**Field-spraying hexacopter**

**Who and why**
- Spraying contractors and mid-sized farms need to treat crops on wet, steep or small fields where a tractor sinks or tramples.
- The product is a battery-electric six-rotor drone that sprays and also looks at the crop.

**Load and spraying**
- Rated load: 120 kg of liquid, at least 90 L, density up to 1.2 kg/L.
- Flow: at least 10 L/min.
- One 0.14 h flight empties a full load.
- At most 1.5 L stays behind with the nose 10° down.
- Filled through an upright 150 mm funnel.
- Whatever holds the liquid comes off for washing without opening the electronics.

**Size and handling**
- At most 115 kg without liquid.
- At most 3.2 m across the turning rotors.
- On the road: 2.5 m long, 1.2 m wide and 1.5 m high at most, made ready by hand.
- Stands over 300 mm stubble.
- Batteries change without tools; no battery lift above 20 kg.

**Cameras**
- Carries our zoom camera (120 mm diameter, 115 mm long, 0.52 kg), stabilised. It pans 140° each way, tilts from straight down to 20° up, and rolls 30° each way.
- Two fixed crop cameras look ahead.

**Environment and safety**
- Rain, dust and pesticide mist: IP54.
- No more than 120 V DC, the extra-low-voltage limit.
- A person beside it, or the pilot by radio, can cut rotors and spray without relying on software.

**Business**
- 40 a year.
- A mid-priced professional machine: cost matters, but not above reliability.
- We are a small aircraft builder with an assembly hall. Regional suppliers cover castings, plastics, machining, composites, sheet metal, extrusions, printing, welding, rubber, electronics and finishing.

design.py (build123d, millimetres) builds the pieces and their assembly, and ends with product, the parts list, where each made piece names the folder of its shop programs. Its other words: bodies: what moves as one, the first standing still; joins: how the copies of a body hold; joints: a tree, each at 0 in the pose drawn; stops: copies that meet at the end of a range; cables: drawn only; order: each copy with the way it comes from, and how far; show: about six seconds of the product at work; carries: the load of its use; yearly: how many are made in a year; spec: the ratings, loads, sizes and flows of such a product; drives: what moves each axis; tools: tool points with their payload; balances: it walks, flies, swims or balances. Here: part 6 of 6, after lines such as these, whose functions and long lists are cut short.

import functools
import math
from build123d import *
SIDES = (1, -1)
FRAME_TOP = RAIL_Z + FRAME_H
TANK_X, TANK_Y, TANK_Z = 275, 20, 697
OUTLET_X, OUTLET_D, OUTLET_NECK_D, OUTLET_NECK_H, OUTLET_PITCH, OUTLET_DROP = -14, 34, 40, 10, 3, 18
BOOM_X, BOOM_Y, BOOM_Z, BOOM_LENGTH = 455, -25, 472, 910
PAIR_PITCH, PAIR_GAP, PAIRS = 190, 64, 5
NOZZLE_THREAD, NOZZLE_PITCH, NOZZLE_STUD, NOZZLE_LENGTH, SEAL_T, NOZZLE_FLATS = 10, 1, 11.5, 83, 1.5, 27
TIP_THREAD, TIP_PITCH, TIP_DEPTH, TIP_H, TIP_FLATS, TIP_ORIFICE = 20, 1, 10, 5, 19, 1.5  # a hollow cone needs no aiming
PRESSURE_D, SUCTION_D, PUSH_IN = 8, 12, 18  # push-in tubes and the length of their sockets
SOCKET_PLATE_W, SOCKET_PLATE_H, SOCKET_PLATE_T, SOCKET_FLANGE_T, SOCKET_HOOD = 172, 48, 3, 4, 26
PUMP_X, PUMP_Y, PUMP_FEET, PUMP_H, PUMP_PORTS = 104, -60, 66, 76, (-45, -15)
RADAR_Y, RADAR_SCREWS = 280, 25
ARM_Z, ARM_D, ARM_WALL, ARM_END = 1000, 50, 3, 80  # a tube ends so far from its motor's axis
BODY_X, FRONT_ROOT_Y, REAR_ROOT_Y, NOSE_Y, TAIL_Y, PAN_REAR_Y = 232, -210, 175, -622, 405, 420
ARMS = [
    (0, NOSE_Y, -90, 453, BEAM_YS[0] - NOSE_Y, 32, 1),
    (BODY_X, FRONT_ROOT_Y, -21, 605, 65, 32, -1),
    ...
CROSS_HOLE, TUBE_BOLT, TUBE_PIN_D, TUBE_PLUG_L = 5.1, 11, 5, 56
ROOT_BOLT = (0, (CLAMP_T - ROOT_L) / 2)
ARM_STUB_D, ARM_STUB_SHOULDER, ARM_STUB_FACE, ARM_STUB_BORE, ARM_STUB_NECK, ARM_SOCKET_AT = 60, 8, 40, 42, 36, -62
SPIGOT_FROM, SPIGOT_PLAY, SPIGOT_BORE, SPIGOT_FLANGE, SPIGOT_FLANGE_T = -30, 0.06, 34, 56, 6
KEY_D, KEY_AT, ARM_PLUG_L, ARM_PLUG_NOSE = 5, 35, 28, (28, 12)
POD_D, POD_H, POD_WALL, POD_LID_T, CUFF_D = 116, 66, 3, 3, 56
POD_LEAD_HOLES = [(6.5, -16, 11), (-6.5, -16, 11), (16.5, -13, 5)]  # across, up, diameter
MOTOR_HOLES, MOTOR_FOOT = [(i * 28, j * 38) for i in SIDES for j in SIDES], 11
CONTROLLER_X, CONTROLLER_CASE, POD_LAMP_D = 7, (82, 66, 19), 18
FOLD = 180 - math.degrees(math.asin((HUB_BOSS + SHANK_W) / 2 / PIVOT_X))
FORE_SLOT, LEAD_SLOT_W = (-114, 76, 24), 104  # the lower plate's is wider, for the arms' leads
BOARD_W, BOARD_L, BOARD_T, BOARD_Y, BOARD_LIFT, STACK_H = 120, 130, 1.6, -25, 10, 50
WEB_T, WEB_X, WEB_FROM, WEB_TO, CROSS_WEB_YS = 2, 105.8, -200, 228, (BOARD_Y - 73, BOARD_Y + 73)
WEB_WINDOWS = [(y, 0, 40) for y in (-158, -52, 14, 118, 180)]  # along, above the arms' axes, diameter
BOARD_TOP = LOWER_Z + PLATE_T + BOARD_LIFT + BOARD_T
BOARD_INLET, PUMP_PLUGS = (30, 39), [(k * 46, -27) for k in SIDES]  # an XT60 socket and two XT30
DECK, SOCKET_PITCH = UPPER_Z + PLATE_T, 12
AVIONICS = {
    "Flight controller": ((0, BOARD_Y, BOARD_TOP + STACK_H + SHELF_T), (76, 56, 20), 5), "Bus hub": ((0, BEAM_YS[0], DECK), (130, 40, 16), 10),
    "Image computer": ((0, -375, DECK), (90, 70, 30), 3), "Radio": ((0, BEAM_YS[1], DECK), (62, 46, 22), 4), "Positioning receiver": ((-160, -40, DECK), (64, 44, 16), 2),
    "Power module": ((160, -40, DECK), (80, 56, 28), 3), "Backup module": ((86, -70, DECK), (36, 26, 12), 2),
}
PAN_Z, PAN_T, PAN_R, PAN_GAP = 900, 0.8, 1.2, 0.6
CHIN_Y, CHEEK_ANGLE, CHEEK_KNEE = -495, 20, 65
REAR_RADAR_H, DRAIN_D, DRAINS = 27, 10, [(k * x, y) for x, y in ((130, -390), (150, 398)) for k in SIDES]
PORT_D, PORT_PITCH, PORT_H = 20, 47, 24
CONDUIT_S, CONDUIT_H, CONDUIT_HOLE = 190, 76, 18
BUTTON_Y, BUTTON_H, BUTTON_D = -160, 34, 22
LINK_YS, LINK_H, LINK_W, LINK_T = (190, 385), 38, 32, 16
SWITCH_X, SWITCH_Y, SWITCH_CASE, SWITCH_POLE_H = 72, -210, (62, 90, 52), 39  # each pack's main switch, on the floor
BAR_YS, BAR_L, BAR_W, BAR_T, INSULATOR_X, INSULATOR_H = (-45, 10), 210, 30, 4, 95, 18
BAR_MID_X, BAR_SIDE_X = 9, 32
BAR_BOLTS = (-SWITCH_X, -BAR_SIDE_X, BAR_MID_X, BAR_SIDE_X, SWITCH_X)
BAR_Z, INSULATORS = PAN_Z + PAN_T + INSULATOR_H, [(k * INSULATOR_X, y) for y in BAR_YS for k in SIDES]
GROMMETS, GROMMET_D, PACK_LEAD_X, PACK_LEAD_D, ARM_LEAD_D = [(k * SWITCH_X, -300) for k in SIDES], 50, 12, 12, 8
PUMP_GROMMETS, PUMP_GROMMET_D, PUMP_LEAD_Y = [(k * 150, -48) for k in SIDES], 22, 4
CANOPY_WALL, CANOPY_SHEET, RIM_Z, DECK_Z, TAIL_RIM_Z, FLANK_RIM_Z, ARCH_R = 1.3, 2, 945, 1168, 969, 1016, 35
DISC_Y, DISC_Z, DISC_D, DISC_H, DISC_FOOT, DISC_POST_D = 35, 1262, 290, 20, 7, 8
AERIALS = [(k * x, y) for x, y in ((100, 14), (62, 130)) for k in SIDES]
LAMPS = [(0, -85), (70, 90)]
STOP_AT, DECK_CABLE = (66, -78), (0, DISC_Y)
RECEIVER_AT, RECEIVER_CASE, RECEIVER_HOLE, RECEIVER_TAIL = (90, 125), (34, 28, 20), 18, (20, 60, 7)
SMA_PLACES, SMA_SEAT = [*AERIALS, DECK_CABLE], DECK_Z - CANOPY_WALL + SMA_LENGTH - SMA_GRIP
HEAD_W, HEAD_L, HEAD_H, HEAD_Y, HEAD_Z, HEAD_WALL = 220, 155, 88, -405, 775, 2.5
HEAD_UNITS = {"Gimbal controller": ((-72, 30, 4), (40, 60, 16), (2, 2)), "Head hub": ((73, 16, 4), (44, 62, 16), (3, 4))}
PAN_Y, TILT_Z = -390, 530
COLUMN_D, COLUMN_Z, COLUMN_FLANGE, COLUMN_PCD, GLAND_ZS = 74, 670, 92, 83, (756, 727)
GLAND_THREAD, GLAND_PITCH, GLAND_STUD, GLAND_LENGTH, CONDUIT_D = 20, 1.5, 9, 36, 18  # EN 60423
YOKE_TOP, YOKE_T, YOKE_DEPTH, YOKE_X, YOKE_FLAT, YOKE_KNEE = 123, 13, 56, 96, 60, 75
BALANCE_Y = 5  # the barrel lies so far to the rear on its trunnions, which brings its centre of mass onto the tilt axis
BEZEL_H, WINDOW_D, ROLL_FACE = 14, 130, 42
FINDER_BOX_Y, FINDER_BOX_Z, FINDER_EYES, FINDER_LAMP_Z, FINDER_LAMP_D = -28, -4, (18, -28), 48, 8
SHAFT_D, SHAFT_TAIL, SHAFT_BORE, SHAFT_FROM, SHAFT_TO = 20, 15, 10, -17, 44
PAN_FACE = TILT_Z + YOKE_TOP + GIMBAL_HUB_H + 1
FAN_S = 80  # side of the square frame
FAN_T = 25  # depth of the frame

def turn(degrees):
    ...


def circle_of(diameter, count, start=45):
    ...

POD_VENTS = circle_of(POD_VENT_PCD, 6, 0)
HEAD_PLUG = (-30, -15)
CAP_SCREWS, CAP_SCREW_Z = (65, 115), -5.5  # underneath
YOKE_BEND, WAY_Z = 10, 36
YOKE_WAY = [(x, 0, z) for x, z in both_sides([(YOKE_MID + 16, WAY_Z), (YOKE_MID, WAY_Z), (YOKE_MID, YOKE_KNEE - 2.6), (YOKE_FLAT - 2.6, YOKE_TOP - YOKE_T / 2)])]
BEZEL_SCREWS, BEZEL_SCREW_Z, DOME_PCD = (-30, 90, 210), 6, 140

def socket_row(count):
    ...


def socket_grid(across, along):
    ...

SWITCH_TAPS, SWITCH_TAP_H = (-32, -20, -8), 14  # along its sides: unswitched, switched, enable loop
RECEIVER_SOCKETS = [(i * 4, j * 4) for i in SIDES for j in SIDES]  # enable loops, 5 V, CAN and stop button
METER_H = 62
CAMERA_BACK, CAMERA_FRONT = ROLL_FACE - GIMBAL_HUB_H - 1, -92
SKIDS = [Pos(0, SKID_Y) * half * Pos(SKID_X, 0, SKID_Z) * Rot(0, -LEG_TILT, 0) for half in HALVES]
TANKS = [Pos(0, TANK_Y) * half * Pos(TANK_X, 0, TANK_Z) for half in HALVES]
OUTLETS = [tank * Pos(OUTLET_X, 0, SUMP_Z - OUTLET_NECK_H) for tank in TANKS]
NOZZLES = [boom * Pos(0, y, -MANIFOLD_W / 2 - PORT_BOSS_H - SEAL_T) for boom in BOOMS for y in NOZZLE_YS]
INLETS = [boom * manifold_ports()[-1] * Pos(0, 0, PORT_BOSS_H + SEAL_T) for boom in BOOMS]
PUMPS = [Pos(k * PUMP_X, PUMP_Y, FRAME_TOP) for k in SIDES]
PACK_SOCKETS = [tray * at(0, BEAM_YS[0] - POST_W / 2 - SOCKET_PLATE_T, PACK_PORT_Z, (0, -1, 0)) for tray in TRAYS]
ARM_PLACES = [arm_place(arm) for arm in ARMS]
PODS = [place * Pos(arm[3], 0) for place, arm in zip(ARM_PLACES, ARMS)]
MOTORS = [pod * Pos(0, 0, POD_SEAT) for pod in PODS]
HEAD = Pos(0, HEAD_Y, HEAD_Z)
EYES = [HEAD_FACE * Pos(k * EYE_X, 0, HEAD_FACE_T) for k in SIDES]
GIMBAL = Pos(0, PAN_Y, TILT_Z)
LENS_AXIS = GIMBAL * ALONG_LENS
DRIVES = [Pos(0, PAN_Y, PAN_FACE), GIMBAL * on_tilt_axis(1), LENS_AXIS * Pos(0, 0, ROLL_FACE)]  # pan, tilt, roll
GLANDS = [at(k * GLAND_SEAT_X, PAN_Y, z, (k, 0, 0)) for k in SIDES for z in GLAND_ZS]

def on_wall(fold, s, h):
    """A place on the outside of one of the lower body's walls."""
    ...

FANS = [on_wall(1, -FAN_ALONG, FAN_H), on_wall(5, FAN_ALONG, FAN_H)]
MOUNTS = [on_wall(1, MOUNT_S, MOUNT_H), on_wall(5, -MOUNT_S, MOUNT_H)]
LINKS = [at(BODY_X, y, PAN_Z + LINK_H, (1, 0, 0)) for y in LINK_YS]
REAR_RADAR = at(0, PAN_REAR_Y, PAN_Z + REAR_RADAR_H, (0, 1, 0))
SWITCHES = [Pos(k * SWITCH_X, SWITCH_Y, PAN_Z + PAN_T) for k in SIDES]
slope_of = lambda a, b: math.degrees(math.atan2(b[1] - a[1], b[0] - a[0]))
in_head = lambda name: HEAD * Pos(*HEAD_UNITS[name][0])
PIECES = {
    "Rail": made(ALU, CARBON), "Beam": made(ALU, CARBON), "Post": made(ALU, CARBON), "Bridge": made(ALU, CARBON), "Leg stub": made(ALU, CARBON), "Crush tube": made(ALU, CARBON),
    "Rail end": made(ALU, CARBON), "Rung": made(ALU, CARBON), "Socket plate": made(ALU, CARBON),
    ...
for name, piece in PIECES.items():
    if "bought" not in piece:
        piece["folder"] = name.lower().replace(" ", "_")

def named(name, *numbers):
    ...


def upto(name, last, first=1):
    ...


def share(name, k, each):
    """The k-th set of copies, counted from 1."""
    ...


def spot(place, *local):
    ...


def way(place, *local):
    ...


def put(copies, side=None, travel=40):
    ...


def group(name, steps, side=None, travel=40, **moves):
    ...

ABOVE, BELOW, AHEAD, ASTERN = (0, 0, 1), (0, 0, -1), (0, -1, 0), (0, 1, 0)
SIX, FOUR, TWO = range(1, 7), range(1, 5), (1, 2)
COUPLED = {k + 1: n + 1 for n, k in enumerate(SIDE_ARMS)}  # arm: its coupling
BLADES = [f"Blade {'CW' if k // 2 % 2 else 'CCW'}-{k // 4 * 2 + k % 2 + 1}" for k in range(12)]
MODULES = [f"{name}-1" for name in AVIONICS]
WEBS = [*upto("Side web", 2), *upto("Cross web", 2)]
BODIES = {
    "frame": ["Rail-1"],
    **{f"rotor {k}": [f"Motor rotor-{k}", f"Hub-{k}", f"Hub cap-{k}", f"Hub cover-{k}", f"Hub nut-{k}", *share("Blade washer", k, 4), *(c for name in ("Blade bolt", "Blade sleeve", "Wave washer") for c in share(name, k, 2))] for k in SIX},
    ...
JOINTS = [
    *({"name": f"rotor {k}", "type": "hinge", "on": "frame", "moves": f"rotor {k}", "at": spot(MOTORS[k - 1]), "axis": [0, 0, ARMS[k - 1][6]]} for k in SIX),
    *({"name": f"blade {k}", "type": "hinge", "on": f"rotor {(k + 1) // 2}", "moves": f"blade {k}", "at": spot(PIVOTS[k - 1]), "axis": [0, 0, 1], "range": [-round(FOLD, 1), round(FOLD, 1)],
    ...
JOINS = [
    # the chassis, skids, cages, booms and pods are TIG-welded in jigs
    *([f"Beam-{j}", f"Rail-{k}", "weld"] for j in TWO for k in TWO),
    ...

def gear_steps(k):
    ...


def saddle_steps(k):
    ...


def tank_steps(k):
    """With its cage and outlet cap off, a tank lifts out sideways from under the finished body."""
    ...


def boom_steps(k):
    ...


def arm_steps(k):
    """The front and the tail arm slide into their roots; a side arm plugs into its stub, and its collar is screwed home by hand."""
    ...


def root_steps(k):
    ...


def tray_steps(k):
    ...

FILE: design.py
def socket_steps(k):
    return [*group(f"socket {k}", [put([f"Pack socket-{k}", *share("Pack pin", k, 2)])], AHEAD, 70), put(share("Socket screw", k, 2), AHEAD, 25), put(share("Socket nut", k, 2), ASTERN, 15)]


def bar_steps(k):
    steps = [put(f"Bus bar-{k}"), put(share("Lug nut", k, len(BAR_BOLTS)), BELOW, 10)]
    return group(f"bar {k}", steps, ABOVE)


def propeller_steps(k):
    washers = share("Blade washer", k, 4)
    steps = [put(f"Hub-{k}"), put(share("Blade sleeve", k, 2), ABOVE), put(washers[::2], ABOVE), put(BLADES[2 * k - 2:2 * k], ABOVE), put(washers[1::2], ABOVE), put(share("Wave washer", k, 2), ABOVE),
             put(f"Hub cap-{k}", ABOVE), put(f"Hub cover-{k}", ABOVE), put(share("Blade bolt", k, 2), ABOVE)]
    return [*group(f"propeller {k}", steps, ABOVE, 70), put(f"Hub nut-{k}", ABOVE, 25)]


def drive_steps(k, screws):
    back = way(DRIVES[k - 1], 0, 0, 1)
    shaft = [put(f"Drive shaft-{k}"), put(f"Gimbal rotor-{k}", back), put([f"Rear bearing outer-{k}", f"Rear bearing inner-{k}"], back, 20)]
    steps = [put(f"Drive housing-{k}"), put(upto("Stop pin", 4, 3) if k == 3 else f"Stop pin-{k}", [-v for v in back], 12),
             put([f"Front bearing outer-{k}", f"Front bearing inner-{k}"], back), put([f"Gimbal {name}-{k}" for name in ("stator", "windings", "leads")], back), *group(f"shaft {k}", shaft, back, 60),
             put(f"Bearing spring-{k}", back, 15), put(f"End shield-{k}", back, 20), put(f"Encoder magnet-{k}", back, 10), put(f"Encoder board-{k}", back, 10)]
    return [*group(f"drive {k}", steps, back, 140), put(screws, back, 25)]


def cheek_steps(k):
    out, inward = (way(MOUNTS[k - 1], 0, 0, j) for j in SIDES)
    return [put([*share("Cheek screw", k, 2), f"Cheek seal-{k}"], out, 15), put(f"Skirt seal-{k}", out, 15), put(share("Cheek nut", k, 2), inward, 40)]


def fan_steps(k):
    out = way(FANS[k - 1], 0, 0, 1)
    nuts = share("Fan nut", k, 4)
    steps = [put([f"Fan frame-{k}", f"Fan rotor-{k}", f"Fan leads-{k}"]), put(nuts[::2], ABOVE, 20), put(nuts[1::2], BELOW, 20)]
    return [*group(f"fan {k}", steps, ABOVE, 130), put(f"Fan filter-{k}", out), put(f"Fan grille-{k}", out), put(share("Fan screw", k, 4), out, 20)]


LEFT, RIGHT = (1, 0, 0), (-1, 0, 0)
CHASSIS_STEPS = [put("Rail-1"), put(upto("Beam", 2), RIGHT), put("Rail-2", RIGHT), put(upto("Post", 4), ABOVE), put(upto("Rung", 2), ASTERN), put(upto("Bridge", 2), ABOVE),
                 put(upto("Socket plate", 2), AHEAD), put(upto("Leg stub", 4), BELOW),
                 *(put(share("Crush tube", k, 2), way(SKIDS[k - 1], 1, 0, 0)) for k in TWO),
                 put(named("Boom lug", 1, 2), LEFT), put(named("Boom lug", 3, 4), RIGHT),
                 *(put(named(name, k, k + 2), side) for name in ("Rail end", "Rail cap") for k, side in zip(TWO, (ASTERN, AHEAD)))]
PUMP_STEPS = [put("Pump plate-1"), put(upto("Pump", 2), ABOVE, 60), put(upto("Pump screw", 4), ABOVE, 20), put(upto("Pump nut", 4), BELOW, 15), put(upto("Flow meter", 2), ABOVE, 20)]
PACK_LUGS, ARM_LUGS = named("Lug bolt", 1, 5, 6, 10), named("Lug bolt", 2, 3, 4, 7, 8, 9)
PAN_STEPS = [
    put("Lower body-1"), *(step for k in TWO for step in cheek_steps(k)), *fan_steps(1), *fan_steps(2), put(upto("Range sensor", 3), AHEAD), put("Arming button-1", LEFT), put("Arming button-2", RIGHT),
    *(step for k, out, inward in ((1, LEFT, RIGHT), (2, RIGHT, LEFT))
      for step in (put(f"Louvre filter-{k}", inward), put(share("Filter screw", k, 4), out, 15), put(share("Filter nut", k, 4), inward, 15), put(f"Flank seal-{k}", out, 15))),
    put([*upto("Link block", 2), *upto("Main switch", 2), *upto("Insulator", 4)], ABOVE, 130), put(upto("Block screw", 2) + upto("Switch screw", 4) + upto("Insulator screw", 4), BELOW, 20),
    *bar_steps(1), *bar_steps(2), put(upto("Bar screw", 4) + PACK_LUGS, ABOVE, 20), put([*upto("Link plug", 2), "Flank vent-1"], LEFT), put(upto("Link screw", 4), LEFT, 30), put("Edge seal-1", ABOVE, 15),
    put("Radar-2", ASTERN), put(upto("Radar screw", 4, 3), AHEAD, 15), put(upto("Grommet", 2) + upto("Pump grommet", 2) + upto("Floor drain", 4), BELOW, 15), put("Conduit grommet-1", way(MOUNTS[1], 0, 0, 1), 15),
    *(put(f"{name}-{k}", way(MOUNTS[k - 1], 0, 0, j), 15) for k in TWO for name, j in (("Canopy mount", 1), ("Mount nut", -1)))]

BODY_STEPS = [
    put("Lower plate-1"), put(named("Main spacer", 2, 5) + upto("Spacer", 6), BELOW), put(upto("Main screw", 2) + upto("Spacer screw", 6), ABOVE, 20),
    put(upto("Board standoff", 4), ABOVE), put(upto("Board screw", 4), BELOW, 10), put([*upto("Arm root", 6), "Arm clamp-1", *upto("Tie", 8)], ABOVE), put(upto("Root screw", 24), BELOW, 20),
    put(WEBS[:2], ABOVE, 70), put(WEBS[2:], ABOVE, 70), put(upto("Tail seal", 2), ABOVE, 15), put("Upper plate-1", ABOVE), put(upto("Root screw", 36, 25), ABOVE, 20),
    put(named("Main spacer", 1, 3, 4, 6), BELOW), put(upto("Corner screw", 4), ABOVE, 90), put(upto("Pillar", 4), ABOVE), put(upto("Pillar screw", 4), BELOW, 90), put(upto("Clamp screw", 2), ABOVE, 90),
    *(step for k in SIX for step in root_steps(k)), put(upto("Clamp nut", 2), BELOW, 15),
    *group("lower body", PAN_STEPS, BELOW, 150), put(upto("Floor screw", 2) + upto("Head standoff", 4), BELOW, 15), put(upto("Block screw", 4, 3), ABOVE, 20), put(upto("Damper", 4), BELOW, 15),
    put(ARM_LUGS, ABOVE, 130), put("Power board-1", ABOVE, 70), put(upto("Shelf standoff", 4), ABOVE, 70), put("Shelf-1", ABOVE), put(upto("Board screw", 8, 5), ABOVE, 10), put(MODULES, ABOVE),
    *group("head lid", [put("Head lid-1"), put("Head plug-1", ABOVE)], BELOW), put(upto("Damper screw", 4), BELOW, 15)]
BARREL_STEPS = [
    put("Barrel-1"), put("Trunnion bush-1", LEFT, 25), put("Trunnion bush-2", RIGHT, 25), *drive_steps(3, share("Drive screw", 2, 4)),
    *group("camera", [put(["Camera-1", "Camera lens-1"]), put("Gimbal hub-2", ASTERN), put(upto("Camera screw", 4), ASTERN, 30)], AHEAD, 150), put("Cross screw-3", BELOW, 80), put("Vent plug-1", BELOW, 15),
    put("Barrel dome-1", ASTERN, 50), put(upto("Dome screw", 3), ASTERN, 30), *group("bezel", [put("Bezel-1"), put("Window-1", ASTERN)], AHEAD),
    *(put(f"Bezel screw-{k + 1}", way(LENS_AXIS * turn(a), 1, 0, 0), 15) for k, a in enumerate(BEZEL_SCREWS))]
# The idler's bearing is pressed onto its pin on the bench, by the inner ring and up to the shoulder; the two then slide into cup and bush, and the outer ring is bonded.
IDLER_STEPS = [put("Idler pin-1"), put(["Front bearing outer-4", "Front bearing inner-4"], LEFT, 30)]
YOKE_STEPS = [
    put("Yoke-1"), put("Gimbal hub-1", ABOVE), put(upto("Yoke screw", 4), ABOVE), put("Idler cup-1", RIGHT), *group("barrel", BARREL_STEPS, BELOW, 140),
    *drive_steps(2, share("Drive screw", 1, 4)), *group("idler", IDLER_STEPS, RIGHT, 50), put(named("Cross screw", 2, 4), BELOW, 70), put("Boss cap-1", LEFT, 15), put("Vent plug-2", BELOW, 15),
    *(put(f"Boss cap screw-{k + 1}", way(DRIVES[1] * turn(a), 1, 0, 0), 15) for k, a in enumerate(CAP_SCREWS)),
    put("Finder case-1", RIGHT), put(upto("Finder screw", 3), RIGHT, 65), *(put([f"Finder sensor-{k}", f"Finder lens-{k}"], AHEAD, 50) for k in TWO), put("Finder lamp-1", AHEAD, 15), put("Finder lid-1", RIGHT, 15),
    put(upto("Finder lid screw", 2), RIGHT, 15)]
FACE_STEPS = [put("Head face-1"), put(upto("Lens hood", 2), AHEAD, 20), *(put([f"Eye camera-{k}", f"Eye lens-{k}"], ASTERN, 30) for k in TWO)]
HEAD_STEPS = [
    put("Head-1"), put("Column-1", ABOVE, 210), put(upto("Column screw", 4), ABOVE, 20), *drive_steps(1, upto("Pan drive screw", 4)),
    *(put(copies, side, 15) for k, side in zip(TWO, (LEFT, RIGHT)) for copies in ([f"Gland seat-{k}", f"Flap screw-{k}"], share("Gland", k, 2))), put([f"{name}-1" for name in HEAD_UNITS], ABOVE, 100),
    *group("face", FACE_STEPS, AHEAD, 60), put(upto("Face screw", 4), AHEAD, 20), *group("yoke", YOKE_STEPS, BELOW), put("Cross screw-1", ASTERN)]
CANOPY_STEPS = [put("Canopy-1"), put(["Brow panel-1", "Compass-1", "Orange lamp-1", "Stop button-1", "Stop receiver-1"], ABOVE), put("Yellow lamp-1", ABOVE),
                put(upto("Deck washer", 8, 5) + upto("Antenna socket", 5), BELOW, 15), put(upto("Deck washer", 4) + upto("Antenna nut", 5), ABOVE, 15),
                put(["Nose panel left-1", "Side vent left-1"], LEFT), put(["Nose panel right-1", "Side vent right-1"], RIGHT)]
ORDER = [
    *CHASSIS_STEPS, *gear_steps(1), *gear_steps(2), *tray_steps(1),
    *group("pumps", PUMP_STEPS, BELOW, 200), put(upto("Pump plate screw", 4), ABOVE, 20), put(upto("Pump nut", 8, 5), BELOW, 15), *tray_steps(2),
    *(step for k in FOUR for step in saddle_steps(k)), *boom_steps(1), *boom_steps(2),
    *group("body", BODY_STEPS, ABOVE, 100), put(upto("Bridge screw", 6), BELOW, 25), *socket_steps(1), *socket_steps(2),
    *group("head", HEAD_STEPS, path=[[0, 0, -15], [0, -260, 0]]), put(upto("Head screw", 4), BELOW, 100), put(upto("Head nut", 4), ABOVE, 12), *tank_steps(1), *tank_steps(2),
    *group("canopy", CANOPY_STEPS, ABOVE, 260), *(put(f"Canopy screw-{k}", way(MOUNTS[k - 1], 0, 0, 1), 15) for k in TWO), put(upto("Disc post", 4), ABOVE, 15),
    *group("disc", [put("Disc base-1"), put("Patch antenna-1", ABOVE, 20), put("Disc lid-1", ABOVE)], ABOVE, 30), put(upto("Disc screw", 4), ABOVE, 40),
    put("Antenna plug-1", ABOVE, 10), put(upto("Aerial", 4), ABOVE, 130),
    *(step for k, n in COUPLED.items() for step in (*arm_steps(k), put(f"Collar lock-{n}", BELOW, 15))),
    *(step for k in SIX for step in propeller_steps(k)), put(upto("Battery", 2), ASTERN, 560), put(upto("Battery lock", 2), ABOVE, 25),
]


def cable(d, finish, *corners, body="frame", bend=None):
    """Straight runs between the corners, with round bends. A body's name among them holds for the corners after it."""
    points, bodies = [], []
    for corner in corners:
        if isinstance(corner, str):
            body = corner
        else:
            points.append(Vector(*corner))
            bodies.append(body)
    runs = [b - a for a, b in zip(points, points[1:])]
    wants = [0, *(math.tan(math.radians(u.get_angle(v)) / 2) for u, v in zip(runs, runs[1:])), 0]
    through = [(bodies[0], points[0], runs[0])]
    for k in range(1, len(runs)):
        radius = min(bend or max(6 * d, 20), *(0.96 * runs[i].length / (wants[i] + wants[i + 1] + 1e-9) for i in (k - 1, k)))
        back = max(radius * wants[k], 0.5)
        through += [(bodies[k], points[k] + runs[i].normalized() * back * s, runs[i]) for i, s in ((k - 1, -1), (k, 1))]
    through.append((bodies[-1], points[-1], runs[-1]))
    return {"d": d, "finish": finish, "through": [[b, [round(v, 2) for v in p], [round(v, 4) for v in u.normalized()]] for b, p, u in through]}


RED, LEAD, HOSE = "#a81e24 plastic", "black plastic", "black rubber"
ON_FLOOR, OVER_BOARD, ON_BAR, OVER_BAR = PAN_Z + 13, ARM_Z + 13, BAR_Z + BAR_T, BAR_Z + BAR_T + 15  # heights at which leads run
RISER_X, RISER_Y, SIDE_RISER_X, SIDE_RISER_YS = 18, FORE_SLOT[0] - 7, 44, (-113, 101)  # the ways up to the bus hub and the side arms
LOOP_Z, UNDER_LOOPS = DECK_Z - 34, DECK + 40


def on_board(x, y, z=BOARD_TOP):
    return x, y + BOARD_Y, z


def socket(name, number, end, out=0, lift=0):
    """A point at or before a socket in the -y or +y end of one of the avionics; sockets count from -x."""
    (x, y, z), (_, length, high), count = AVIONICS[name]
    return x + socket_row(count)[number], y + end * (length / 2 - 4 + out), z + high / 2 + lift


def plugged(name, number, end, lift=0):
    """From a socket outward."""
    return [socket(name, number, end), socket(name, number, end, 22), *([socket(name, number, end, 22, lift)] if lift else [])]


def patch(a, b, *between):
    return cable(3, LEAD, *plugged(*a), *between, *plugged(*b)[::-1])


def arm_cables(k):
    """Plus, minus and signal pass beside the cross bolts and pins; in a side arm they part at its plug."""
    place, pod, (x0, y0, _, _, back, *_) = ARM_PLACES[k], PODS[k], ARMS[k]
    side, fore, mouth = (x0 > 0) - (x0 < 0), 1 if y0 > 0 else -1, ROOT_BOLT[1] - TUBE_BOLT - back

    def lead(d, finish, inner, in_root, in_tube, hole):
        outer = [spot(pod, 6 - ARM_END - TUBE_PLUG_L / 2, *in_tube), *(spot(pod, x - POD_D / 2, *hole) for x in (-4, 8)), spot(pod, CONTROLLER_X - CONTROLLER_CASE[0] / 2, hole[0], hole[1] - 4)]
        if side:
            return [cable(d, finish, *inner, *(spot(place, x, *in_root) for x in (mouth - 40, ARM_SOCKET_AT))), cable(d, finish, spot(place, SPIGOT_FROM + ARM_PLUG_L, *in_tube), *outer)]
        return [cable(d, finish, *inner, spot(place, mouth - 23, *in_tube), *outer)]

    leads = []
    for s, colour, bar in zip(SIDES, (RED, LEAD), BAR_YS):
        x, hand, low = side * BAR_SIDE_X or s * BAR_MID_X, -fore * s, ON_BAR + ARM_LEAD_D / 2  # hand is 1 if this bar is the nearer one; the other lead rises over it
        inner = [(x, bar + fore * 6, low), *([] if hand > 0 else [(x, bar + fore * 14, low), (x - side * fore * 12, bar + fore * 38, OVER_BAR)])]
        riser = (side * SIDE_RISER_X, SIDE_RISER_YS[fore > 0] + fore * hand * 5) if side else spot(place, mouth - 23, hand * BAR_MID_X, 0)[:2]
        inner += [(*riser, inner[-1][2]), *([(*riser, ARM_Z - hand * 5)] if side else [])]
        leads += lead(ARM_LEAD_D, colour, inner, (side * 8, -hand * 5), (hand * BAR_MID_X, 0), POD_LEAD_HOLES[hand < 0][:2])
    *signal, (x, y, z) = plugged("Flight controller", (2, 3, 3, 2, 1, 1)[k], fore)
    leads += lead(2, "white plastic", [*signal, (x, y, z), (x, y, OVER_BOARD), (x, CROSS_WEB_YS[fore > 0] + fore * 3, OVER_BOARD)], (side * 5, 13), (11, 11), POD_LEAD_HOLES[2][:2])
    return [*leads, cable(12, LEAD, spot(pod, *POD_VENTS[0], CONTROLLER_CASE[2] - POD_H / 2), spot(MOTORS[k], *POD_VENTS[0], MOTOR_FOOT + 6))]


def pack_cables(k):
    """From a pack's socket through the floor to its main switch, and on to the bus bars."""
    leads, (x0, y0), lug = [], GROMMETS[k], ON_BAR + PACK_LEAD_D / 2
    for s, colour, bar in zip(SIDES, (RED, LEAD), BAR_YS):
        x, hood = x0 + s * PACK_LEAD_X, spot(PACK_SOCKETS[k], s * PACK_LEAD_X, 0, SOCKET_HOOD)
        inlet, outlet = (spot(SWITCHES[k], s * PACK_LEAD_X, j * (SWITCH_CASE[1] / 2 - 4), SWITCH_POLE_H) for j in (-1, 1))
        leads += [cable(PACK_LEAD_D, colour, hood, (hood[0], hood[1] - 42 + 6 * s * SIDES[k], hood[2]), (x, y0, min(hood[2] + 110, PAN_Z - 47)), (x, y0, inlet[2]), inlet, bend=3 * PACK_LEAD_D),
                  cable(PACK_LEAD_D, colour, outlet, (x, bar - 60, outlet[2]), (x0, bar - 25, lug), (x0, bar - 6, lug))]
    return leads


def link_loop(s, colour):
    x, z, (front, rear) = BODY_X + 11, PAN_Z + LINK_H - 14, LINK_YS
    return cable(5, colour, (x, rear - 6 * s, z), (x, rear - 12 - 6 * s, PAN_Z + 4 + 4 * s), (x, (front + rear) / 2, PAN_Z - 3 + 4 * s), (x, front + 12 + 6 * s, PAN_Z + 8 + 4 * s), (x, front + 6 * s, z))


def from_switch(k, tap, out, side=1):
    """Out of one of the small sockets on a main switch's outer side, or its inner one."""
    return [spot(SWITCHES[k], side * SIDES[k] * (SWITCH_CASE[0] / 2 + x), SWITCH_TAPS[tap], SWITCH_TAP_H) for x in (-4, out)]


def unswitched(k, z, *corners):
    start = from_switch(k, 0, 19)
    return cable(4, RED, *start, (*start[-1][:2], z), *corners, bend=12)


def hub_riser(number):
    """The way up through both plates to one of the bus hub's rear sockets."""
    end = socket("Bus hub", number, 1)
    x = math.copysign(RISER_X + 4 * (abs(number - 4.5) - 0.5), end[0])
    return [(x, RISER_Y, ON_FLOOR), (x, RISER_Y, end[2]), socket("Bus hub", number, 1, 16), end]


def to_hub(number, *corners):
    return cable(3, LEAD, *corners, *hub_riser(number), bend=9)


def liquid_lines(k):
    side, pump, (x, y) = SIDES[k], PUMPS[k], PUMP_GROMMETS[k]
    outlet, inlet, meter = spot(OUTLETS[k], -17, 0, -OUTLET_DROP), spot(pump, 0, PUMP_PORTS[1], PUMP_H + 3), spot(pump, 0, PUMP_PORTS[0], PUMP_H + METER_H - PUSH_IN + 3)
    down = lambda j, z: [(x, y + j * PUMP_LEAD_Y, z), (x, y + j * PUMP_LEAD_Y, 620), *(spot(pump, 0, 35 + j * PUMP_LEAD_Y, h) for h in (95, 55))]
    return [cable(SUCTION_D, HOSE, outlet, (x, TANK_Y, outlet[2]), (x, TANK_Y, 650), (*inlet[:2], 650), inlet, bend=3 * SUCTION_D),
            cable(PRESSURE_D, HOSE, meter, (*meter[:2], 668), (x, -130, 668), (x, -130, 440), (side * 355, BOOM_Y, 440), (side * 380, BOOM_Y, BOOM_Z), spot(INLETS[k], 0, 0, 9), bend=3 * PRESSURE_D),
            cable(4, LEAD, on_board(*PUMP_PLUGS[k]), on_board(*PUMP_PLUGS[k], ARM_Z + 5), *down(-1, ARM_Z + 5)),
            cable(3, LEAD, *hub_riser(5 - k)[::-1], *down(1, ON_FLOOR), bend=9)]


def in_gimbal(*points):
    return [spot(GIMBAL, *p) for p in points]


def head_socket(name, number, height):
    """From a socket in the lid of one of the head's units, up to this height in the head."""
    place, (_, _, high), grid = HEAD_UNITS[name]
    x, y, z = spot(in_head(name), *socket_grid(*grid)[number], high - 4)
    return [(x, y, z), (x, y, HEAD_Z + height)]


def through_pan(start, x, y, side):
    """From a socket in the head, down the pan shaft and along one arm of the yoke."""
    arm = [(side * px, y, pz) for px, _, pz in YOKE_WAY[3::-1]]
    return [*start, (x, PAN_Y + y, start[-1][2]), (x, PAN_Y + y, PAN_FACE + 60), "yoke", *in_gimbal((x, y, YOKE_WAY[3][2]), *arm)]


def through_idler(start, y):
    return [*through_pan(start, -2, y, -1), *in_gimbal((-138, y, WAY_Z), (-138, y, 0), (-112, y, 0)), "barrel"]


def from_canopy(start, loop, *corners, d=3):
    """Down through a service loop of three turns, which lets the canopy stand 250 above the body while its leads are plugged."""
    heading = slope_of(start, loop)
    turns = [(loop[0] + x, loop[1] + y, LOOP_Z - 3 * n) for n, (x, y) in enumerate(circle_of(42, 4, heading - 135) * 3)]
    return cable(d, LEAD, start, (*start[:2], LOOP_Z), *turns, (*turns[-1][:2], UNDER_LOOPS), *corners)


def down_to(name, number, end):
    mouth = socket(name, number, end, 22)
    return [(*mouth[:2], UNDER_LOOPS), mouth, socket(name, number, end)]


def at_receiver(number):
    return *(a + b for a, b in zip(RECEIVER_AT, RECEIVER_SOCKETS[number])), DECK_Z - 4


def to_conduit(side, *corners):
    mouth = on_wall(5, CONDUIT_S, CONDUIT_H)
    return cable(5, LEAD, *corners, *(spot(mouth, 0, side * 3, z) for z in (-40, -1)))


def from_gland(k):
    inside = spot(GLANDS[k], 0, 0, -22 - 5 * (k % 2))
    start = head_socket("Head hub", 8 + k, 38 + 4 * k)
    return cable(3, LEAD, CONDUIT_START[k], inside, (*inside[:2], start[-1][2]), *start[::-1], bend=YOKE_BEND)


BOARD_EDGE, CONDUIT_START = SHAFT_TO + 1.8, [spot(gland, 0, 0, GLAND_LENGTH - 16) for gland in GLANDS]
UNDER_SOCKETS, LINK_BACKS = DECK_Z - CANOPY_WALL - 10, [spot(link, 0, 0, -14) for link in LINKS]
LEVEL_SENSORS = [spot(outlet, 0, 0, -OUTLET_DROP - 10) for outlet in OUTLETS]
# Supply. Two packs in parallel: each 28S, 103.6 V (117.6 V when full), 285 A in a loaded hover and 565 A at most, through its own fuse and switch, its socket,
#   35 mm2 leads and its main switch (300 A, 600 A peak) to the two bus bars. All that lies on the packs is rated 150 V.
# 103.6 V, switched: six motor controllers (95 A each in a loaded hover, 189 A at most; a red and a black 16 mm2 lead and a signal lead in each arm;
#   three phases up to the motor, with 141 A at its rated torque and 212 A at its peak),
#   and from a fused tap the power board, which feeds the two pumps (1 A each) through fuses. 103.6 V, unswitched, from a fused tap of each main switch: power module and backup module.
# 12 V 8 A (3 A drawn): radio, image computer and bus hub, and from the hub's sockets fans, lamps, rear radar, range sensors, arming buttons and the pumps' speed inputs.
# 12 V 20 A (17 A at most), through the head's conduit to the head hub: gimbal controller with its three drives (5 A each at most), zoom camera and ground radar.
# 5 V 5 A: flight controller, and from it the positioning receiver. 5 V 3 A, from the backup module: the flight controller's second input, and the stop receiver. The bus hub makes 5 V for the compass.
# 5 V 3 A, made in the head hub: both eye cameras, both finder modules and their lamp, flow meters and level sensors. Video goes by Ethernet to the image computer, all else by CAN.
# Each main switch has an enable loop, through one contact of the stop button, one pole of each of the stop receiver's two relays and the red link. Any of them takes the power off rotors and pumps.
#   Each relay is bistable, and only its own transmitter's coded stop or run command throws it: when the signal or its supply is lost it stays as it is, and the receiver tells the flight controller
#   by CAN, which flies home and lands, or on the ground refuses to arm. The arming buttons only wake the aircraft while the loops are open; pilot and helper close them from outside the rotors' ring.
# The fans draw air in through their filters and hold the sealed body above outside pressure; it leaves by the louvres. Water that gets in leaves by the floor's four drains.
# Leads are tied to spacers and posts, and clipped under the cheek nuts; windows that they pass have grommets or edging strip, and bars, lugs and plugs wear silicone boots.
# Plugs, boots, ties, clips and strip are not drawn
CABLES = [
    *(c for k in range(6) for c in arm_cables(k)), *pack_cables(0), *pack_cables(1), link_loop(1, RED), link_loop(-1, LEAD), *liquid_lines(0), *liquid_lines(1),
    cable(5, RED, *from_switch(0, 1, 32), (135, -190, 930), (135, WEB_WINDOWS[2][0], 930), (135, WEB_WINDOWS[2][0], ARM_Z + 6), on_board(*BOARD_INLET, ARM_Z + 6), on_board(*BOARD_INLET), bend=15),
    unswitched(0, DECK + 14, *plugged("Power module", 2, -1)[::-1]), unswitched(1, DECK + 30, (92, -135, DECK + 30), (92, -120, DECK + 6), socket("Backup module", 1, -1)),
    # the enable loops: stop button, receiver, link, and both switches
    cable(3, LEAD, (*STOP_AT, DECK_Z - 28), (*STOP_AT, DECK_Z - 48), (*at_receiver(3)[:2], DECK_Z - 23), at_receiver(3)),
    from_canopy(at_receiver(0), (140, 150), (170, 50, UNDER_LOOPS), (170, 50, LINK_BACKS[0][2]), (170, *LINK_BACKS[0][1:]), LINK_BACKS[0]),
    cable(3, LEAD, LINK_BACKS[1], (178, *LINK_BACKS[1][1:]), (178, 100, ON_FLOOR - 6), (178, -120, ON_FLOOR - 6), *from_switch(0, 2, 22)[::-1]),
    cable(3, LEAD, from_switch(0, 2, 0, -1)[0], from_switch(1, 2, 0, -1)[0]),
    from_canopy(at_receiver(1), (140, 100), (105, -45, UNDER_LOOPS), *down_to("Backup module", 0, 1)), from_canopy(at_receiver(2), (85, 175), *down_to("Bus hub", 6, -1)),
    patch(("Power module", 0, 1), ("Flight controller", 4, 1)), patch(("Backup module", 0, -1), ("Flight controller", 4, -1)),
    patch(("Power module", 1, 1), ("Radio", 2, -1), (135, 125, DECK + 16)), patch(("Power module", 1, -1), ("Bus hub", 9, -1), (95, -218, DECK + 14)),
    patch(("Flight controller", 0, -1), ("Bus hub", 0, -1), (-80, -130, DECK + 12), (-80, -218, DECK + 10)), patch(("Flight controller", 0, 1), ("Positioning receiver", 1, 1)),
    patch(("Bus hub", 5, -1), ("Image computer", 2, 1)), patch(("Image computer", 1, 1), ("Radio", 1, -1), (-60, -250, DECK + 22), (-60, 110, DECK + 22)),
    cable(3, LEAD, (*DECK_CABLE, SMA_SEAT + 16), (*DECK_CABLE, DISC_Z + 1.5)), from_canopy((*DECK_CABLE, UNDER_SOCKETS), (-45, 35), *down_to("Positioning receiver", 0, 1)),
    *(from_canopy((*AERIALS[j], UNDER_SOCKETS), (k * 135, 45), (k * 60, 60, UNDER_LOOPS), *down_to("Radio", n, 1), d=2) for j, k, n in ((0, 1, 3), (1, -1, 0))),
    *(from_canopy((*AERIALS[j], UNDER_SOCKETS), (k * 22, 135), *down_to("Radio", n, 1), d=2) for j, k, n in ((2, 1, 2), (3, -1, 1))),
    from_canopy((*LAMPS[0], DECK_Z - 2), (-30, -120), *down_to("Bus hub", 3, -1)), from_canopy((*LAMPS[1], DECK_Z - 14), (38, 55), *down_to("Bus hub", 7, -1)),
    *(to_hub(n, (k * PORT_PITCH, CHIN_Y + 22, PAN_Z + PORT_H), (k * PORT_PITCH, -420, PAN_Z + PORT_H), (hub_riser(n)[0][0], -300, ON_FLOOR - 5)) for k, n in ((-1, 2), (0, 6), (1, 7))),
    *(to_hub(n, (k * (BODY_X - 30), BUTTON_Y, PAN_Z + BUTTON_H), (k * 180, BUTTON_Y, PAN_Z + BUTTON_H), (k * 150, -150, ON_FLOOR)) for k, n in zip(SIDES, (9, 0))),
    *(to_hub(n, spot(fan, 0, -FAN_S / 2 - 12, -FAN_T), spot(fan, 0, -FAN_S / 2 - 22, -FAN_T - 3), spot(fan, 0, -FAN_S / 2 - 20, -70), (k * 130, -150, ON_FLOOR - 6)) for k, n, fan in zip(SIDES, (8, 1), FANS)),
    to_hub(3, spot(REAR_RADAR), (0, 380, PAN_Z + REAR_RADAR_H), (-125, 300, ON_FLOOR - 6), (-125, -105, ON_FLOOR - 6)),
    to_conduit(1, socket("Image computer", 0, 1), socket("Image computer", 0, 1, 39), (-85, -305, DECK + 15), (-85, -320, PAN_Z + CONDUIT_H + 10)),
    to_conduit(-1, *plugged("Power module", 0, -1), (80, -245, DECK + 30), (-75, -290, DECK + 30), (-75, -310, PAN_Z + CONDUIT_H + 4)),
    cable(13, HOSE, spot(on_wall(5, CONDUIT_S, CONDUIT_H), 0, 0, -1), spot(on_wall(5, CONDUIT_S, CONDUIT_H), 0, 0, 48), spot(on_wall(5, CONDUIT_S, -19), 0, 0, 48), spot(HEAD, HEAD_PLUG[0] - 13, HEAD_PLUG[1], HEAD_H + 19)),
    cable(5, LEAD, spot(HEAD, *HEAD_PLUG, HEAD_H - 7), spot(HEAD, *HEAD_PLUG, 62), *head_socket("Head hub", 0, 62)[::-1]),
    cable(4, LEAD, *head_socket("Head hub", 7, 76), *head_socket("Gimbal controller", 2, 76)[::-1]),
    *(cable(3, LEAD, spot(eye, 0, 0, -44), spot(eye, 0, 0, -58), *head_socket("Head hub", n, HEAD_H / 2)[::-1]) for n, eye in zip((2, 1), EYES)),
    cable(3, LEAD, *head_socket("Gimbal controller", 3, 56), (0, PAN_Y + 12, HEAD_Z + 56), (0, PAN_Y + 12, PAN_FACE + SHAFT_TO + 2.6)),
    cable(3, LEAD, *through_pan(head_socket("Gimbal controller", 0, 70), 2, 0, 1), *in_gimbal(*((YOKE_X + BOARD_EDGE, y, z) for y, z in ((0, WAY_Z), (-25, 24), (-24, 0)))), bend=YOKE_BEND),
    cable(2.5, LEAD, *through_pan(head_socket("Head hub", 4, 70), -2, 0, -1), *in_gimbal((-138, 0, WAY_Z), (-138, -20, FINDER_EYES[0]), (-138, -46, FINDER_EYES[0])), bend=YOKE_BEND),
    cable(3, LEAD, *in_gimbal((-146, -46, FINDER_EYES[0]), (-146, -30, FINDER_EYES[0]), (-146, -30, FINDER_EYES[1]), (-146, -46, FINDER_EYES[1])), body="yoke"),
    cable(2, LEAD, *in_gimbal((-130, -46, FINDER_EYES[0]), (-130, -34, FINDER_EYES[0]), (-138, -34, FINDER_LAMP_Z), (-138, -70, FINDER_LAMP_Z)), body="yoke"),
    cable(2.5, LEAD, *through_idler(head_socket("Gimbal controller", 1, 64), 2.5), *in_gimbal((-50, 2.5, 0), (-48, BALANCE_Y + 79, 0), (-23.5, BALANCE_Y + ROLL_FACE + BOARD_EDGE, 0)), bend=YOKE_BEND),
    cable(2.5, LEAD, *through_idler(head_socket("Head hub", 3, 58), -2.5), *in_gimbal((-58, -2.5, 0), (-58, -2.5, 40), (0, -2, 72)), "camera", *in_gimbal((40, -2, 48), (24, -2, 29.5)), bend=YOKE_BEND),
    # corrugated conduits from the column: ground radar, level sensor and the two flow meters, and their leads on up to the head hub
    *(from_gland(k) for k in range(4)),
    cable(CONDUIT_D, HOSE, CONDUIT_START[0], (178, PAN_Y, GLAND_ZS[0]), (228, -376, 640), (232, -374, 440), (250, -320, 376), (220, -20, 392), (215, 190, 392), (215, RADAR_Y, 420), (170, RADAR_Y, 494), (40, RADAR_Y, 494)),
    cable(CONDUIT_D, HOSE, CONDUIT_START[1], (160, PAN_Y, GLAND_ZS[1]), (205, -394, 620), (208, -392, 430), (226, -335, 366), (222, -90, 366), (*LEVEL_SENSORS[0][:2], 366), LEVEL_SENSORS[0]),
    cable(CONDUIT_D, HOSE, CONDUIT_START[2], (-158, PAN_Y, GLAND_ZS[0]), (-158, -380, 628), (-112, -250, 612), (-PUMP_X, -232, 606), spot(PUMPS[1], 0, PUMP_PORTS[0] - 13, PUMP_H + 26)),
    cable(CONDUIT_D, HOSE, CONDUIT_START[3], (-132, PAN_Y, GLAND_ZS[1]), (-136, -376, 622), (-80, -250, 606), (PUMP_X, -245, 606), spot(PUMPS[0], 0, PUMP_PORTS[0] - 13, PUMP_H + 26), bend=3 * CONDUIT_D),
    cable(3, LEAD, LEVEL_SENSORS[1], spot(OUTLETS[1], 0, 0, -50), (-142, -105, 429), (-142, -105, FRAME_TOP + PUMP_H + 26), spot(PUMPS[1], -17, PUMP_PORTS[0], PUMP_H + 26)),
]

# Six rotors give 336 kgf. With 101 kg dry, leads included, that is 1.67 times the weight with 100 L of water, and 1.52 times with the rated 120 kg.
# Hovering takes 51 kW with 100 L and 18 kW empty, so the 7.7 minutes in which the nozzles spray 100 L take 4.3 of the packs' 5.8 kWh.
RATED_LOAD = 120
SPIN = {f"rotor {k}": 1 for k in SIX}
product = {
    "name": "Six-rotor crop sprayer",
    "yearly": 40,
    "pieces": PIECES,
    "bodies": BODIES,
    "joins": JOINS,
    "joints": JOINTS,
    "stops": [{"joint": f"blade {k}", "at": s * round(FOLD, 1), "between": [BLADES[k - 1], f"Hub-{(k + 1) // 2}"]} for k in range(1, 13) for s in SIDES],
    "drives": [
        *({"joint": f"rotor {k}", "by": [f"Motor stator-{k}", f"Motor rotor-{k}"], "rated": 18, "peak": 27, "speed": 35400, "brake": False} for k in SIX),
        *({"joint": f"fan {k}", "by": [f"Fan frame-{k}", f"Fan rotor-{k}"], "rated": 0.004, "peak": 0.008, "speed": 18000, "brake": False} for k in TWO),
        *({"joint": name, "by": [f"Gimbal stator-{k + 1}", f"Gimbal rotor-{k + 1}"], "rated": 0.42, "peak": 1.2, "speed": 90, "brake": False} for k, name in enumerate(("pan", "tilt", "roll"))),
    ],
    "tools": [*({"on": f"Tank-{k}", "at": spot(TANKS[k - 1]), "payload_kg": RATED_LOAD / 2} for k in TWO), {"on": "Camera-1", "at": spot(LENS_AXIS, 0, 0, CAMERA_FRONT), "payload_kg": 0}],
    "balances": True,
    "carries": [{"on": [f"Tank-{k}"], "newtons": round(RATED_LOAD / 2 * 9.81)} for k in TWO],
    "cables": CABLES,
    "order": ORDER,
    "show": [
        {"move": {**dict.fromkeys(SPIN, 720), "fan 1": 720, "fan 2": 720, "pan": -60, "tilt": 15}, "seconds": 1.5, "steady": True},
        {"move": {**dict.fromkeys(SPIN, 1800), "fan 1": 1800, "fan 2": 1800, "pan": 110, "tilt": -45, "roll": 30}, "seconds": 2, "steady": True},
        {"move": {**dict.fromkeys(SPIN, 2520), "fan 1": 2520, "fan 2": 2520, "pan": 0, "tilt": -90, "roll": -30}, "seconds": 1.5, "steady": True},
        {"move": {**dict.fromkeys(SPIN, 3240), "fan 1": 3240, "fan 2": 3240, "tilt": 0, "roll": 0}, "seconds": 1.5, "steady": True},
    ],
    "spec": {"grams": 93000, "volts": 103.6, "watts": 34000, "ip": 54, "run_hours": 0.14,
             "loads": [{"in": "Tank-1", "bar": 0.05}, {"in": "Manifold-1", "bar": 4}],  # the tanks are vented
             "flows": [{"of": "water", "bar": 2, "in": spot(INLETS[0], 0, 0, 20), "out": spot(nozzle, 0, 0, -NOZZLE_LENGTH), "bore": TIP_ORIFICE} for nozzle in NOZZLES[:2 * PAIRS]]},
}
